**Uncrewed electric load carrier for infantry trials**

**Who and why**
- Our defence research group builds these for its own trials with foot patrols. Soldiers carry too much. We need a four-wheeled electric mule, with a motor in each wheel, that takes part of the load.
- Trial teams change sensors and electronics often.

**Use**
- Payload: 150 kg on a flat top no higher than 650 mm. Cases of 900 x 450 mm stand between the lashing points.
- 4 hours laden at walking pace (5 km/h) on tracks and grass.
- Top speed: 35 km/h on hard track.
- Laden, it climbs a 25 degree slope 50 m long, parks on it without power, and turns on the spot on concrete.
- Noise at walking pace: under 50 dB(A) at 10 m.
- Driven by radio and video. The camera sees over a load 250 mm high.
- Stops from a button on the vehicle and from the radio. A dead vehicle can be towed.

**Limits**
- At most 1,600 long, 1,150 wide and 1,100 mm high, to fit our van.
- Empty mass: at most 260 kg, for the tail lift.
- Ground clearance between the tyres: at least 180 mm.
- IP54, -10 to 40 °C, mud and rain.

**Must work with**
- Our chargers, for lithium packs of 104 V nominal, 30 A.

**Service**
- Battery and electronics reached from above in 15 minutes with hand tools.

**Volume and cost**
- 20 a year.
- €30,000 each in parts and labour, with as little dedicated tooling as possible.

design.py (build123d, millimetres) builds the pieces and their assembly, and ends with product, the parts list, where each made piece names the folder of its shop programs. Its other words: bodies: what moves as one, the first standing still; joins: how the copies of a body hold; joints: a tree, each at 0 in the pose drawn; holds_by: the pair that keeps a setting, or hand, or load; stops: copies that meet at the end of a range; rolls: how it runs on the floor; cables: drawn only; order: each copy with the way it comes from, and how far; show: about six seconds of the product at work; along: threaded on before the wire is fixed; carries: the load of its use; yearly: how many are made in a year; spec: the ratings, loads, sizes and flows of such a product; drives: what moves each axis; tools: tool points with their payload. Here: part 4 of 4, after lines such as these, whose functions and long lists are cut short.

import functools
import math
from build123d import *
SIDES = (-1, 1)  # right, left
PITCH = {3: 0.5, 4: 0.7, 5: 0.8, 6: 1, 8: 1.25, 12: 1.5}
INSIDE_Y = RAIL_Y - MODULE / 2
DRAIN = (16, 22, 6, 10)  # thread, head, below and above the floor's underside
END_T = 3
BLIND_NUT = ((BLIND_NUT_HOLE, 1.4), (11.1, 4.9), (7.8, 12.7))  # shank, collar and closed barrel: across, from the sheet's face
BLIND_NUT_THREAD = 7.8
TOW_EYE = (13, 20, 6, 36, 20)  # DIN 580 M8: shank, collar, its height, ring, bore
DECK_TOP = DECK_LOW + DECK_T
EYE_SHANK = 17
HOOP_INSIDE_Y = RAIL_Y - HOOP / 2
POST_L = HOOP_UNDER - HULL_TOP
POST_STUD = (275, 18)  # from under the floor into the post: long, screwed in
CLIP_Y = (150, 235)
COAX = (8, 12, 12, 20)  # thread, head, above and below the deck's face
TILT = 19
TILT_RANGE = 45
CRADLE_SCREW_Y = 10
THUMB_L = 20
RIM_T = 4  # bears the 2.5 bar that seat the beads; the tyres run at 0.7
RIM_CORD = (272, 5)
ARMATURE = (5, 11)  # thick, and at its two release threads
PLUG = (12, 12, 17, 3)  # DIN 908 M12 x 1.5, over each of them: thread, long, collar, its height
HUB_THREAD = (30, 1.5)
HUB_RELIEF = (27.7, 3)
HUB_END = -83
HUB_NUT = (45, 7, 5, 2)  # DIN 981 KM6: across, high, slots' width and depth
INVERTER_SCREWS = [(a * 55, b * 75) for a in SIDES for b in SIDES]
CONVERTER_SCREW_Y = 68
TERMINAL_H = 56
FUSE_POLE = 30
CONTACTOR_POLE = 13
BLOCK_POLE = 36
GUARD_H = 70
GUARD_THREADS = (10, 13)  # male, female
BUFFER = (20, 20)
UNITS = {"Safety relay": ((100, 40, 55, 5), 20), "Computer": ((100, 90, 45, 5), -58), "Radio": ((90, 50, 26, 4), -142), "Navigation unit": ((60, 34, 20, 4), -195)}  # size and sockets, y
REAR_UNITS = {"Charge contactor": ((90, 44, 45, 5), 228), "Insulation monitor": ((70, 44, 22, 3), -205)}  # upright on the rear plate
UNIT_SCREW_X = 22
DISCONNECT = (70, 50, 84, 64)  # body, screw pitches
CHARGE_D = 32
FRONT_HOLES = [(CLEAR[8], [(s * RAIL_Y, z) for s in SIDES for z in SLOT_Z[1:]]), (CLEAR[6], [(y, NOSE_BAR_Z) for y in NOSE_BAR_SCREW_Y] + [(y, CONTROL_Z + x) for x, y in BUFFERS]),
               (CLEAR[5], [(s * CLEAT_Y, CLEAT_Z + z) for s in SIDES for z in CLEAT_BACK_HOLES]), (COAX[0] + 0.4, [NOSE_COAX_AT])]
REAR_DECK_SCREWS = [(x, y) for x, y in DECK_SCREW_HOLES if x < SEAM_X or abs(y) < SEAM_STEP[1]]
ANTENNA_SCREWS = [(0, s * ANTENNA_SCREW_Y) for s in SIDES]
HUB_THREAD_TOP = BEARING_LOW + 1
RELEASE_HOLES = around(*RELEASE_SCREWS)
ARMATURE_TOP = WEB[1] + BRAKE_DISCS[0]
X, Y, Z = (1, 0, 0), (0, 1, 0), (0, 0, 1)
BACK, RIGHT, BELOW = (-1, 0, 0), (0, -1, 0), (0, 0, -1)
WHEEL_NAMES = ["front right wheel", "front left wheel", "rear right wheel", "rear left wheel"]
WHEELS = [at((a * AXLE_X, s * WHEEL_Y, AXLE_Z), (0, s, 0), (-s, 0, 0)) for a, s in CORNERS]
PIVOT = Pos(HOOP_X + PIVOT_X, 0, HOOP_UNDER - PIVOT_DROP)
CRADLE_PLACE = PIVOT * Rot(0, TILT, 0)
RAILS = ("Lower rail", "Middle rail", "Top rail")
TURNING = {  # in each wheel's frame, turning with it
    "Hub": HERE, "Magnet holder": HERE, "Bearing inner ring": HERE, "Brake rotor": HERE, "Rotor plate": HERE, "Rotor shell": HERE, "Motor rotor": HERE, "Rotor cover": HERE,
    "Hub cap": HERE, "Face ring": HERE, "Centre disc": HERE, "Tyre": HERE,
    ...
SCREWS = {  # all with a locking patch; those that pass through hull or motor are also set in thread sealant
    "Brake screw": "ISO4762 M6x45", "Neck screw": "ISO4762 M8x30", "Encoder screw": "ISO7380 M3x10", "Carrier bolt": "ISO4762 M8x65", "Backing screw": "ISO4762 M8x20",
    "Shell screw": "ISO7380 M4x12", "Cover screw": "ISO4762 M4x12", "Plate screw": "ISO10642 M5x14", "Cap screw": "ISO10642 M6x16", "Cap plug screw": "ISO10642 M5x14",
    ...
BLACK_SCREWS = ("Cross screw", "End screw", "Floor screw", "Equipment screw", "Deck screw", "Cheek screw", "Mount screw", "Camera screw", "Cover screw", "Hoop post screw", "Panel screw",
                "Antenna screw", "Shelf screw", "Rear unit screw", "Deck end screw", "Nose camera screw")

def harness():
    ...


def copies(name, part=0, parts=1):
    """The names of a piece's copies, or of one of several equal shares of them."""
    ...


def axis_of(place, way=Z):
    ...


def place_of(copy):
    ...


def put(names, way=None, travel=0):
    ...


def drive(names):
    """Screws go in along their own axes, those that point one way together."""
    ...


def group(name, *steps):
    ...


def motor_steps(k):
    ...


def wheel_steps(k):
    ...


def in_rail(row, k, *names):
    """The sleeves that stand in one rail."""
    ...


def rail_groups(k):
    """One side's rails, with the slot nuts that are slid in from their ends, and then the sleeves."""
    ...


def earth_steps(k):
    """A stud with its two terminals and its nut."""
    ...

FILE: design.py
def order():
    every = copies
    cross, clips, deck_screws = every("Cross screw"), every("Cable clip"), every("Deck screw")
    front_screws, rear_screws = len(FRONT_HOLES[0][1]), len(REAR_DECK_SCREWS)
    return [
        *rail_groups(0), *rail_groups(1),
        put(["@lower rail 1"]), put(every("Crossmember")[:2], Y, 20), put(every("Battery nut") + every("Support nut"), Y, 2 * INSIDE_Y), put(["@lower rail 2"], Y, 20), *drive(cross[:8]),
        group("floor", put(every("Floor")), put(every("Drain"), BELOW, 15), put(every("Drain nut"), Z, 12), *earth_steps(1)),
        put(["@floor"], BELOW, 50), *drive(every("Floor screw")),
        put(every("Cable support"), Z, 45), put(["Support washer-1"], X, 5), put(["Support washer-2"], BACK, 5), *drive(every("Support screw")),
        group("power panel", put(every("Power base")), put([c for n in ("Main fuse", "Contactor", "Branch fuse block", "Return block", "Precharge unit") for c in every(n)], Z, 20), *drive(every("Foot screw")),
              put(every("Busbar link") + every("Cable lug"), Z, 20), put(every("Ring terminal"), Z, 20), *drive(every("Terminal screw")),
              put(every("Guard post"), Z, 20), put(every("Power guard"), Z, 20), *drive(every("Guard screw"))),
        put(["@power panel"], Z, 90), *drive(every("Panel screw")),
        put(["@middle rail 1", "@middle rail 2"], Z, 20), put(["@top rail 1", "@top rail 2"], Z, 20),
        group("rear", put(every("Rear plate")), put(copies("Clinch nut", 0, 2), BELOW, 5),
              put(every("Stop button") + every("Key switch") + every("Service disconnect") + every("Charge socket"), BACK, 60),
              put(every("Stop contacts") + every("Key contacts") + every("Charge socket nut"), X, 35), *drive(every("Disconnect screw")),
              *earth_steps(0), put([f"{name}-1" for name in REAR_UNITS], X, 20), *drive(every("Rear unit screw"))),
        put(["@rear"], BACK, 60), *drive(every("End screw")[front_screws:]), put(every("Tow eye"), BACK, 20),
        group("controls", put(every("Control tray")), put(every("Board standoff"), X, 15), put([f"{name}-1" for name in UNITS], BACK, 20), *drive(every("Unit screw"))),
        group("nose bar", put(every("Nose bar")), put(every("Nose bar nut"), Y, 2 * INSIDE_Y)),
        group("front", put(every("Front plate")), put(copies("Clinch nut", 1, 2), BELOW, 5),
              put(["@nose bar"], X, 20), *drive(every("Nose bar screw")), put(every("Nose cleat"), X, 20), *drive(every("Cleat screw")),
              put(["Coax socket-3"], X, 25), put(["Coax socket nut-3"], BACK, 20),
              put(every("Rubber buffer"), BACK, 20), *drive(every("Buffer screw")), put(["@controls"], BACK, 20), *drive(every("Tray screw")), put(every("Controller board"), BACK, 20), *drive(every("Board screw"))),
        put(["@front"], X, 100), *drive(every("End screw")[:front_screws]),
        *[step for k in range(4) for step in motor_steps(k)],
        put(["Wiring duct-1"], Y, 20), put(["Wiring duct-2"], RIGHT, 20), *drive(every("Duct screw")),
        put(every("Thermal pad"), Z, 250), put(every("Inverter") + every("Converter"), Z, 250), *drive(every("Equipment screw")),
        put(every("Battery tray"), Z, 210), put(every("Battery module"), Z, 210), put(every("Bond terminal"), Z, 90), *drive(every("Battery bolt")),
        group("seam bar", put(every("Crossmember")[2:3]), put(every("Seam nut"), Y, 2 * INSIDE_Y)),
        put(["@seam bar"], Z, 45), put(every("Crossmember")[3:], Z, 45), *drive(cross[8:]), *drive(every("Bright cross screw")),
        group("rear deck", put(every("Rear deck")), put(every("Snorkel gasket"), Z, 5), put(every("Snorkel"), Z, 20),
              put(every("Fan frame") + every("Fan rotor"), BELOW, 20), *drive(every("Fan screw")), put(every("Coax socket")[:2], Z, 25), put(every("Coax socket nut")[:2], BELOW, 20)),
        put(every("Deck gasket"), Z, 10), put(every("Deck washer"), Z, 10), put(["@rear deck"], Z, 60), *drive(deck_screws[:rear_screws]), *drive(copies("Deck end screw", 0, 2)),
        group("camera", put(["Camera-1"]), put(every("Camera cradle"), axis_of(CRADLE_PLACE), 10), *drive(every("Camera screw"))),
        group("antenna", put(every("Antenna shelf")), put(every("Antenna"), Z, 10), *drive(every("Antenna screw"))),
        group("hoop", put(every("Hoop bar")), put(every("Mount nut"), Y, 2 * HOOP_INSIDE_Y), put(["Hoop corner-1"], RIGHT, 10), put(["Hoop corner-2"], Y, 10), *drive(every("Hoop bar screw")),
              put(every("Hoop post"), BELOW, 10), *drive(every("Hoop post screw")), put(every("Shelf nut"), BELOW, POST_L), put(["@antenna"], BACK, 10), *drive(every("Shelf screw")),
              put(every("Post stud"), BELOW, 25), put(every("Camera mount"), BELOW, 10), *drive(every("Mount screw")),
              put(["@camera"], BELOW, 25), put(every("Pivot nut"), Y, 8), put(every("Thumb screw"), RIGHT, 25)),
        put(["@hoop"], Z, POST_STUD[0]), put(every("Post washer"), BELOW, 15), put(every("Post nut"), BELOW, 15),
        *[put([clip], axis_of(place_of(clip)), 8) for clip in clips],
        put(every("Deck"), Z, 300), *drive(deck_screws[rear_screws:]), *drive(copies("Deck end screw", 1, 2)), put(every("Eye bolt"), Z, 25), put(every("Air filter"), BACK, 55),
        group("nose", put(every("Nose skin")), put(["Nose cheek-1"], RIGHT, 10), put(["Nose cheek-2"], Y, 10),
              put(every("Nose camera block"), BELOW, 20), put(["Camera-2"], BELOW, 20), *drive(every("Nose camera screw"))),
        put(["@nose"], X, 50), *drive(every("Cheek screw")),
        *[step for k in range(4) for step in wheel_steps(k)],
    ]


# ================================================================ The product
def made(name, material, finish, **more):
    return {name: {"folder": name.lower().replace(" ", "_"), "material": material, "finish": finish, **more}}


def bought(name, what, material, finish, grams, threads=(), **more):
    return {name: {"bought": what, "material": material, "finish": finish, "grams": grams, **({"threads": list(threads)} if threads else {}), **more}}


def thread(d, start, end, points=((0, 0),), pitch=None, male=False):
    return [{"male": male, "d": d, "pitch": pitch or PITCH[d], "from": [x, y, start], "to": [x, y, end]} for x, y in points]


PROFILE, PLATE, SHEET = "aluminium 6063-T6", "aluminium 6061-T6", "aluminium 5052-H32"
ANODISED, POWDER, BRIGHT = "black anodised", "black paint", "polished aluminium"
MOTOR = "frameless outer-rotor torque motor 252 x 50, bore 184, class H, 100 V, 130 N m at 50 A with 450 W of copper loss, peak 280 N m at 115 A, 390 rpm, with thermistor"
HUB_BEARING = "sealed double-row angular contact wheel bearing DAC35680037, 35 x 68 x 37"
BRAKE = "spring-applied three-disc holding brake 240 N m static, 24 V 40 W, bore 45, 169 x 35, with two M5 release threads"
CASSETTE = "cassette hub seal 130 x 160 x 14.5 for mud, nbr lips in grease on its own ground sleeve, with a ribbed nbr lining in the bore"
HULL_FAN = "axial fan 60 x 60 x 25, 24 V 2 W, 38 m3/h, IP68, closed corners"
STOP = "emergency stop mushroom switch for a 22.3 hole in a 3 mm plate, IP65, three NC contacts, latching"
KEY_SWITCH = "key switch for a 22.3 hole with notch in a 3 mm plate, IP65, off, on and a sprung reset position, two NO contacts"
UNIT_THREADS = thread(4, 0, 9, [(s * UNIT_SCREW_X, 0) for s in SIDES])


def terminals(*poles):
    return thread(8, TERMINAL_H, TERMINAL_H - 14, [(0, y) for y in poles])


product = {
    "name": "In-wheel electric infantry mule",
    "yearly": 20,

    "pieces": {name: entry for entries in [
        *[made(name, PROFILE, ANODISED) for name in ("Lower rail", "Middle rail", "Top rail", "Crossmember", "Nose bar", "Hoop post", "Hoop bar")],
        *[made(name, SHEET, POWDER) for name in ("Floor", "Front plate", "Rear plate", "Nose skin", "Nose cheek", "Antenna shelf")],
        *[made(name, PLATE, POWDER) for name in ("Deck", "Rear deck")],
        made("Deck gasket", "foam", "black foam"),
        made("Snorkel gasket", "rubber EPDM", "black rubber"),
        *[made(name, PLATE, ANODISED) for name in ("Hoop corner", "Wheel carrier", "Stator carrier", "Centre disc", "Cross sleeve")],
        *[made(name, PLATE, "aluminium") for name in ("Nose cleat", "Nose camera block", "Backing plate", "Rotor plate", "Rotor shell", "Rotor cover", "Hub cap", "Face ring", "Seal band", "Carrier sleeve", "Post sleeve")],
        *[made(name, PLATE, BRIGHT) for name in ("Inner rim", "Outer rim")],
        *[made(name, "PA12", "black plastic") for name in ("Camera mount", "Camera cradle", "Snorkel")],
        made("Hub", "alloy steel 42CrMo4", "blackened steel", threads=thread(HUB_THREAD[0], HUB_END, HUB_THREAD_TOP - HUB_RELIEF[1], pitch=HUB_THREAD[1], male=True)),
        made("Magnet holder", "brass C360", "brass"),
        made("Cable support", "acetal (POM)", "black plastic"),
        made("Power base", "phenolic laminate", "brown plastic"),  # flame-retardant grade, UL 94 V-0
        made("Cable sleeve", "PC", "black plastic"),
        *[made(name, SHEET, "aluminium") for name in ("Battery tray", "Control tray")],
        made("Power guard", "PC V0", "clear"),
        made("Busbar link", "copper", "tin"),
        *[made(name, "FR4", "green plastic") for name in ("Encoder board", "Controller board")],
        {name: {"bought": size, "finish": "blackened steel" if name in BLACK_SCREWS else "zinc steel"} for name, size in SCREWS.items()},
        {"Carrier dowel": {"bought": "ISO2338 8x16"}, "Pivot nut": {"bought": "ISO4032 M5"}, "Earth nut": {"bought": "ISO4032 M8"}, "Valve nut": {"bought": "ISO4035 M8x1"},
         "Coax socket nut": {"bought": "ISO4035 M8x1"}, "Post washer": {"bought": "ISO7089 M8", "finish": "blackened steel"}, "Support washer": {"bought": "ISO7089 M6"},
         "Post stud": {"bought": f"ROD M8x{POST_STUD[0]}"}, "Post nut": {"bought": "ISO7040 M8"},
         "Shell O-ring": {"bought": "ORING 248.5x2"}, "Rim O-ring": {"bought": f"ORING {RIM_CORD[0]}x{RIM_CORD[1]}"}, "Sleeve O-ring": {"bought": "ORING 27.5x1.5"},
         "Fan screw": {"bought": "TAPPING 3.9x45"}, "Board standoff": {"bought": "STANDOFF M3x10"}},
        *[bought(name, f"T-slot nut for profile, slot 8, M{d}, drop-in with ball, steel", "mild steel", "zinc steel", 13, thread(d, 1.2, -6.4))
          for name, d in (("Floor nut", 6), ("Deck nut", 6), ("Seam nut", 6), ("Nose bar nut", 6), ("Battery nut", 6), ("Duct nut", 6), ("Support nut", 6), ("Backing nut", 8))],
        bought("Deck washer", "washer DIN 440 R for M6, 6.6 x 22 x 2, stainless A2", "stainless steel 304", "stainless steel", 5.4),
        bought("Clinch nut", "blind self-clinching nut B-M6-2, closed end, for an 8.75 hole, steel", "mild steel", "zinc steel", 5.3, thread(6, -BLIND_NUT[0][1], BLIND_NUT_THREAD - BLIND_NUT[0][1])),
        bought("Encoder magnet", "neodymium magnet 6 x 3, magnetised across its diameter", "neodymium", "nickel", 0.6),
        bought("Cable clip", "cable clip for slot 8, cable 4", "pa6", "black plastic", 0.5),
        bought("Coax socket", "coax feed-through with its two plugs and seal, M8 x 1, IP67", "brass", "black paint", 14, thread(COAX[0], -COAX[3], 0, pitch=1, male=True)),
        *[bought(name, "cable lug 6 mm2, M8, straight, with heat-shrink sleeve", "copper", "tin", 4) for name in ("Ring terminal", "Earth terminal")],
        bought("Bond terminal", "cable lug 6 mm2, M6, straight, with heat-shrink sleeve", "copper", "tin", 4),
        *[bought(name, "hammer nut for profile 30, slot 8, M5, steel", "mild steel", "zinc steel", 3.4, thread(5, 1.6, -4.2)) for name in ("Mount nut", "Shelf nut")],
        bought("Tow eye", "eye bolt DIN580 M8, 140 kg, steel C15E, zinc-plated", "forged steel C15E", "zinc steel", 47, thread(8, -TOW_EYE[0], 0, male=True)),
        bought("Release plug", "screw plug DIN908 M12x1.5, steel, hexagon socket 6", "mild steel S235", "zinc steel", 13.4, thread(PLUG[0], -PLUG[1], 0, male=True)),
        bought("Plug ring", "sealing ring DIN 7603 A 12 x 16 x 1.5, soft aluminium", "aluminium", "aluminium", 0.3),
        bought("Drain", "breather drain M16 x 1.5 with its seal, IP66", "pa6", "black plastic", 5, thread(DRAIN[0], -DRAIN[3], 0, pitch=1.5, male=True)),
        bought("Drain nut", "castellated lock nut M16 x 1.5 for a breather drain", "pa6", "black plastic", 1.5, thread(DRAIN[0], 0, 6, pitch=1.5)),
        bought("Eye bolt", "lashing eye bolt M6 x 17, ring 26, stainless A4", "stainless steel 316", "stainless steel", 17, thread(6, -EYE_SHANK, 0, male=True)),
        bought("Thumb screw", "action camera thumb screw M5 x 20, knob 15", "pa6 on a steel screw", "black plastic", 7, thread(5, -THUMB_L, 0, male=True)),
        bought("Camera", "driving camera 28 x 30 x 30, 1080p, view 110 x 60 degrees, IP67, power over coax 2 W", "aluminium", "black paint", 45, thread(3, 0, -6, [(0, s * CRADLE_SCREW_Y) for s in SIDES])),
        bought("Tyre", "tubeless all-terrain tyre 22 x 7-12, 560 x 178, 180 kg", "rubber", "black rubber", 5400),
        bought("Valve", "clamp-in tyre valve, angled, for an 8.3 hole", "aluminium", "aluminium", 9, thread(8, -RIM_T - 4.2, 0, pitch=1, male=True)),
        bought("Stator core", MOTOR, "electrical steel M270-35A", "dark grey steel", 3800),
        bought("Stator winding", MOTOR, "copper", "copper", 2200),
        bought("Motor rotor", MOTOR, "steel ring with neodymium magnets", "nickel steel", 1950),
        bought("Bearing outer ring", HUB_BEARING, "bearing steel 100Cr6", "ground steel", 270),
        bought("Bearing inner ring", HUB_BEARING, "bearing steel 100Cr6", "ground steel", 250),
        bought("Circlip", "bore circlip DIN 472 68 x 2.5, groove 71 x 2.65", "spring steel", "blackened spring steel", 18, flexible=True),
        bought("Brake body", BRAKE, "mild steel S235", "zinc steel", 3000, thread(5, ARMATURE_TOP - ARMATURE[1], ARMATURE_TOP, RELEASE_HOLES)),
        bought("Brake rotor", BRAKE, "steel with linings", "dark grey linings", 720),
        bought("Brake key", "parallel key DIN 6885 A 14 x 9 x 36", "steel C45", "steel", 33),
        bought("Hub washer", "support washer DIN 988 30 x 42 x 2.5, hardened", "spring steel", "steel", 13),
        bought("Tab washer", "tab washer DIN 5406 MB6", "mild steel", "steel", 8),
        bought("Hub nut", "slotted nut DIN 981 KM6, M30 x 1.5", "steel C45", "steel", 43, thread(HUB_THREAD[0], 0, HUB_NUT[1], pitch=HUB_THREAD[1])),
        bought("Shaft seal", CASSETTE, "rubber", "black rubber", 160),
        bought("Seal sleeve", CASSETTE, "stainless steel 420", "ground steel", 120),
        bought("Seal lining", CASSETTE, "rubber NBR", "black rubber", 3),
        bought("Encoder spacer", "nylon spacer sleeve for M3, 6 x 4", "pa6", "white plastic", 0.1),
        bought("Battery module", "lithium-ion battery module 14s, 52 V 60 Ah, 450 A peak, with protection board and thermistors", "lithium cells in aluminium", "blue plastic", 19000),
        bought("Inverter", "motor inverter 150 V, 60 A, 150 A peak, field-oriented, CAN, two-channel safe torque off", "aluminium", "aluminium", 1200, thread(6, 0, 12, INVERTER_SCREWS)),
        bought("Thermal pad", "thermal pad 130 x 170 x 1, 3 W/mK", "silicone", "grey rubber", 50),
        bought("Converter", "isolated DC-DC converter 72-144 V to 24 V 400 W", "aluminium", "aluminium", 650, thread(6, 0, 12, [(0, s * CONVERTER_SCREW_Y) for s in SIDES])),
        bought("Wiring duct", "slotted wiring duct 40 x 44 x 560", "pvc", "grey plastic", 130),
        bought("Main fuse", "traction fuse 250 A 150 V DC in its holder", "pbt", "dark grey plastic", 260, terminals(-FUSE_POLE, FUSE_POLE)),
        bought("Contactor", "sealed DC contactor 350 A, 500 A peak, coil 24 V 3 W", "pbt", "black plastic", 330, terminals(-CONTACTOR_POLE, CONTACTOR_POLE)),
        bought("Branch fuse block", "fuse block, four ways of 100 A 150 V DC, with keyed plugs", "pbt", "red plastic", 340, terminals(BLOCK_POLE)),
        bought("Return block", "distribution block, four ways of 150 A, with keyed plugs", "pbt", "black plastic", 300, terminals(BLOCK_POLE)),
        bought("Precharge unit", "precharge relay with resistor 47 ohm 25 W, and fused outlets for converter, charge contactor and insulation monitor", "pbt", "grey plastic", 90),
        bought("Cable lug", "cable lug 35 mm2, M8, straight, with heat-shrink sleeve", "copper", "tin", 24),
        bought("Guard post", "nylon hexagon standoff M5 x 70, male and female", "pa6", "white plastic", 5, thread(5, -GUARD_THREADS[0], 0, male=True) + thread(5, GUARD_H, GUARD_H - GUARD_THREADS[1])),
        bought("Rubber buffer", "rubber buffer mount 20 x 20 M6, two tapped holes", "rubber on steel plates", "black rubber", 17, thread(6, 0, 8) + thread(6, BUFFER[1], BUFFER[1] - 8)),
        bought("Safety relay", "two-channel safety relay 24 V, two separate contacts of 10 A, with monitored reset", "pc", "yellow plastic", 220, UNIT_THREADS),
        bought("Computer", "fanless video computer 24 V 25 W, CAN, two camera inputs", "aluminium", "dark grey paint", 520, UNIT_THREADS),
        bought("Radio", "mesh radio 2.4 GHz 10 W, with a safe stop channel", "aluminium", "olive paint", 170, UNIT_THREADS),
        bought("Navigation unit", "satellite receiver with inertial sensor, 5 V 1 W", "aluminium", "red paint", 55, UNIT_THREADS),
        bought("Charge contactor", "sealed two-pole DC contactor 150 V 40 A, coil 24 V 3 W, with keyed plugs", "pbt", "black plastic", 260, UNIT_THREADS),
        bought("Insulation monitor", "insulation monitor for unearthed DC to 150 V, 24 V 2 W, CAN, earthed by its case", "aluminium", "grey paint", 110, UNIT_THREADS),
        bought("Air filter", "oiled foam filter pad 60 x 12, 60 ppi", "foam", "dark grey foam", 1.5),
        bought("Fan frame", HULL_FAN, "pbt", "black plastic", 38),
        bought("Fan rotor", HULL_FAN, "pbt", "dark grey plastic", 26),
        bought("Stop button", STOP, "pa6", "red plastic", 28, thread(22, -13, -0.5, pitch=1.5, male=True)),
        bought("Stop contacts", STOP, "pa6", "grey plastic", 42, thread(22, -13, -END_T, pitch=1.5)),
        bought("Key switch", KEY_SWITCH, "pa6", "black plastic", 36, thread(22, -13, -2, pitch=1.5, male=True)),
        bought("Key contacts", KEY_SWITCH, "pa6", "grey plastic", 32, thread(22, -13, -END_T, pitch=1.5)),
        bought("Service disconnect", "manual service disconnect 350 A, IP67", "pbt", "orange plastic", 380, thread(5, 0, 7.5, [(a * DISCONNECT[2] / 2, b * DISCONNECT[3] / 2) for a in SIDES for b in SIDES])),
        bought("Charge socket", "charge socket 150 V DC 30 A, with earth and two pilot pins that part first, with cap, M32, IP67", "pa6", "black plastic", 70, thread(CHARGE_D, -30, 0, pitch=1.5, male=True)),
        bought("Charge socket nut", "lock nut M32 x 1.5", "brass", "nickel", 22, thread(CHARGE_D, 0, 5, pitch=1.5)),
        bought("Antenna", "low puck antenna, 2.4 GHz and satellite, IP67, two M4", "asa", "black plastic", 90, thread(4, 0, 9, ANTENNA_SCREWS)),
    ] for name, entry in entries.items()},
    "bodies": {"hull": copies("Floor"), **{wheel: [c for name in TURNING for c in copies(name, k, 4)] for k, wheel in enumerate(WHEEL_NAMES)},
               "camera": copies("Camera cradle") + copies("Camera")[:1] + copies("Camera screw")},
    "joins": [
        *[[f"{a}-{k}", f"{b}-{k}", how] for k in range(1, 5) for a, b, how in (
            ("Stator core", "Stator carrier", "glue"), ("Motor rotor", "Rotor shell", "glue"), ("Encoder magnet", "Magnet holder", "glue"),
            ("Bearing outer ring", "Stator carrier", "press"), ("Bearing inner ring", "Hub", "press"), ("Magnet holder", "Hub", "press"),
            ("Shaft seal", "Rotor cover", "press"), ("Seal lining", "Stator carrier", "press"))],
        *[[dowel, f"Wheel carrier-{k + 1}", "press"] for k in range(4) for dowel in copies("Carrier dowel", k, 4)],
        *[[post, "Control tray-1", "press"] for post in copies("Board standoff")],
        *[[nut, plate, "press"] for k, plate in enumerate(("Rear plate-1", "Front plate-1")) for nut in copies("Clinch nut", k, 2)],
        *[[cheek, "Nose skin-1", "weld"] for cheek in copies("Nose cheek")],  # TIG, ground flush
        *[[clip, "Hoop bar-1" if k < len(CLIP_Y) else "Hoop post-2", "snap"] for k, clip in enumerate(copies("Cable clip"))],
        *[[sleeve, f"{name}-{k + 1}", "glue"] for row, name in enumerate(RAILS) for k in (0, 1) for sleeve in in_rail(row, k, "Carrier sleeve", "Cross sleeve", "Post sleeve")],
        *[[f"Cable sleeve-{k}", f"Backing plate-{k}", "glue"] for k in range(1, 5)],  # the sealant also fills its gap in the rail
        *[[f"{a}-{k}", f"{b}-{k}", "glue"] for k in range(1, 5) for a, b in (("Stator carrier", "Wheel carrier"), ("Rotor plate", "Hub"))],
        *[[f"{a}-{k}", f"{b}-{k}", "glue"] for k in (1, 2) for a, b in zip(RAILS, RAILS[1:])],
        *[[plate, c, "glue"] for plate in ("Front plate-1", "Rear plate-1") for name in RAILS for c in copies(name)],
        *[["Floor-1", c, "glue"] for c in copies("Lower rail") + copies("Rear plate")],
    ],
    "joints": [
        *[{"name": name, "type": "hinge", "on": "hull", "moves": name, "at": list(wheel.position), "axis": Y} for name, wheel in zip(WHEEL_NAMES, WHEELS)],
        {"name": "camera tilt", "type": "hinge", "on": "hull", "moves": "camera", "at": list(PIVOT.position), "axis": Y, "range": [-TILT_RANGE - TILT, TILT_RANGE - TILT], "holds_by": ["Camera mount-1", "Camera cradle-1"]},
    ],
    "stops": [{"joint": "camera tilt", "at": s * TILT_RANGE - TILT, "between": ["Camera cradle-1", "Camera mount-1"]} for s in SIDES],
    "drives": [{"joint": name, "by": [f"Stator core-{k + 1}", f"Motor rotor-{k + 1}"], "rated": 130, "peak": 280, "speed": 390 * 6, "brake": True} for k, name in enumerate(WHEEL_NAMES)],
    "rolls": {"along": X, "wheels": [[name, f"Tyre-{k + 1}"] for k, name in enumerate(WHEEL_NAMES)]},
    "tools": [{"on": "Deck-1", "at": [0, 0, DECK_TOP], "payload_kg": 150}],
    "carries": [{"on": ["Deck-1"], "newtons": 1500}],
    # Traction rail, 104 V, not joined to the hull: two 52 V 60 Ah modules in series through the service disconnect; 200 A rated, 450 A peak, on 35 mm2.
    #   Plus: main fuse 250 A, plus contactor, fuse block. Minus: minus contactor, return block. Each inverter has a 16 mm2 pair, fused at 100 A.
    #   The precharge unit takes both poles ahead of the contactors on 6 mm2, and bridges the plus contactor; its fused outlets feed converter, insulation monitor and charge contactor.
    # Charging: the charge contactor parts both poles from the socket. Its coil hangs on the control rail, in series with the socket's pilot loop, the stop button's third contact and a switch on the board.
    #   So the socket is dead unless a charger is plugged in, the key is on and the modules' boards agree. A closed pilot loop holds the brakes on and the minus contactor open.
    #   The board opens the charge contactor at 4.05 V a cell, 113.4 V, whatever the charger aims for: that leaves 0.7 kWh for braking downhill, and full braking lifts the rail to 125 V at most, on 150 V inverters.
    # Each motor: its own inverter (150 A peak) on three 10 mm2 leads, 50 A rated and 115 A peak; thermistor and encoder board (5 V, 15 mA) on that inverter's sensor socket.
    # Control rail, 24 V 16 A: the key switch starts the converter; on 2.5 mm2 to the controller board, and from there to computer, radio, safety relay, fans, inverter logic, monitor and the modules' boards.
    # Safe rails A and B, 24 V: each has its own fuse, plug, cable and contact of the safety relay. The stop button and the radio's stop open the relay; the key's sprung position resets it.
    #   A, 7 A: the four brakes (1.7 A each, with a 3 A fuse and a switch each on the board), the plus and precharge coils, the inverters' first enable.
    #   B, 0.3 A: the minus coil, the inverters' second enable, and a switch in the brakes' feed. Either rail alone stops the vehicle. Each coil is clamped at about 50 V, so that it drops fast.
    #   At a stop the coils pull their opened rail that far below ground; a Zener diode keeps this from the gates of the switch in the brakes' feed.
    # Earth: from the charge socket on 4 mm2 to a stud in the rear plate, and on 6 mm2 to a stud in the floor and to both modules' cases. Rails, decks and the other cases are screwed to bare spots of these plates.
    #   The insulation monitor measures both poles against the rear plate; at a first fault the controller ends the charge and refuses a start.
    # Camera: one coax, with its power, along the hoop's slots and through a socket in the rear deck to the computer; the nose camera's passes a socket in the front plate. Antenna: twin coax down the left post, through a second socket to the radio, and on to the navigation unit.
    # The board's plugs: supply Mega-Fit 4, loop A Mini-Fit 4, loop B Nano-Fit 4, fans XH 2; Micro-Fit 2 for the brakes, 4 for computer, modules and monitor, 6 for the inverters, 8 for the contactors, and 4 in a row for charging.
    # CAN joins board, inverters, modules, monitor and computer. A cable of several cores is drawn as one, and the plugs at its ends as part of their sockets
    "cables": harness(),
    "order": order(),
    "show": [
        {"move": {"camera tilt": -50}, "seconds": 0.7},
        {"move": {"camera tilt": 0}, "seconds": 0.7},
        {"move": {"roll": 1800}, "seconds": 2.5},
        {"move": {"roll": 0}, "seconds": 2.5},
    ],
    "spec": {"size": [1417, 1008, 992], "grams": 200000, "volts": 104, "ip": 54, "run_hours": 4},
}
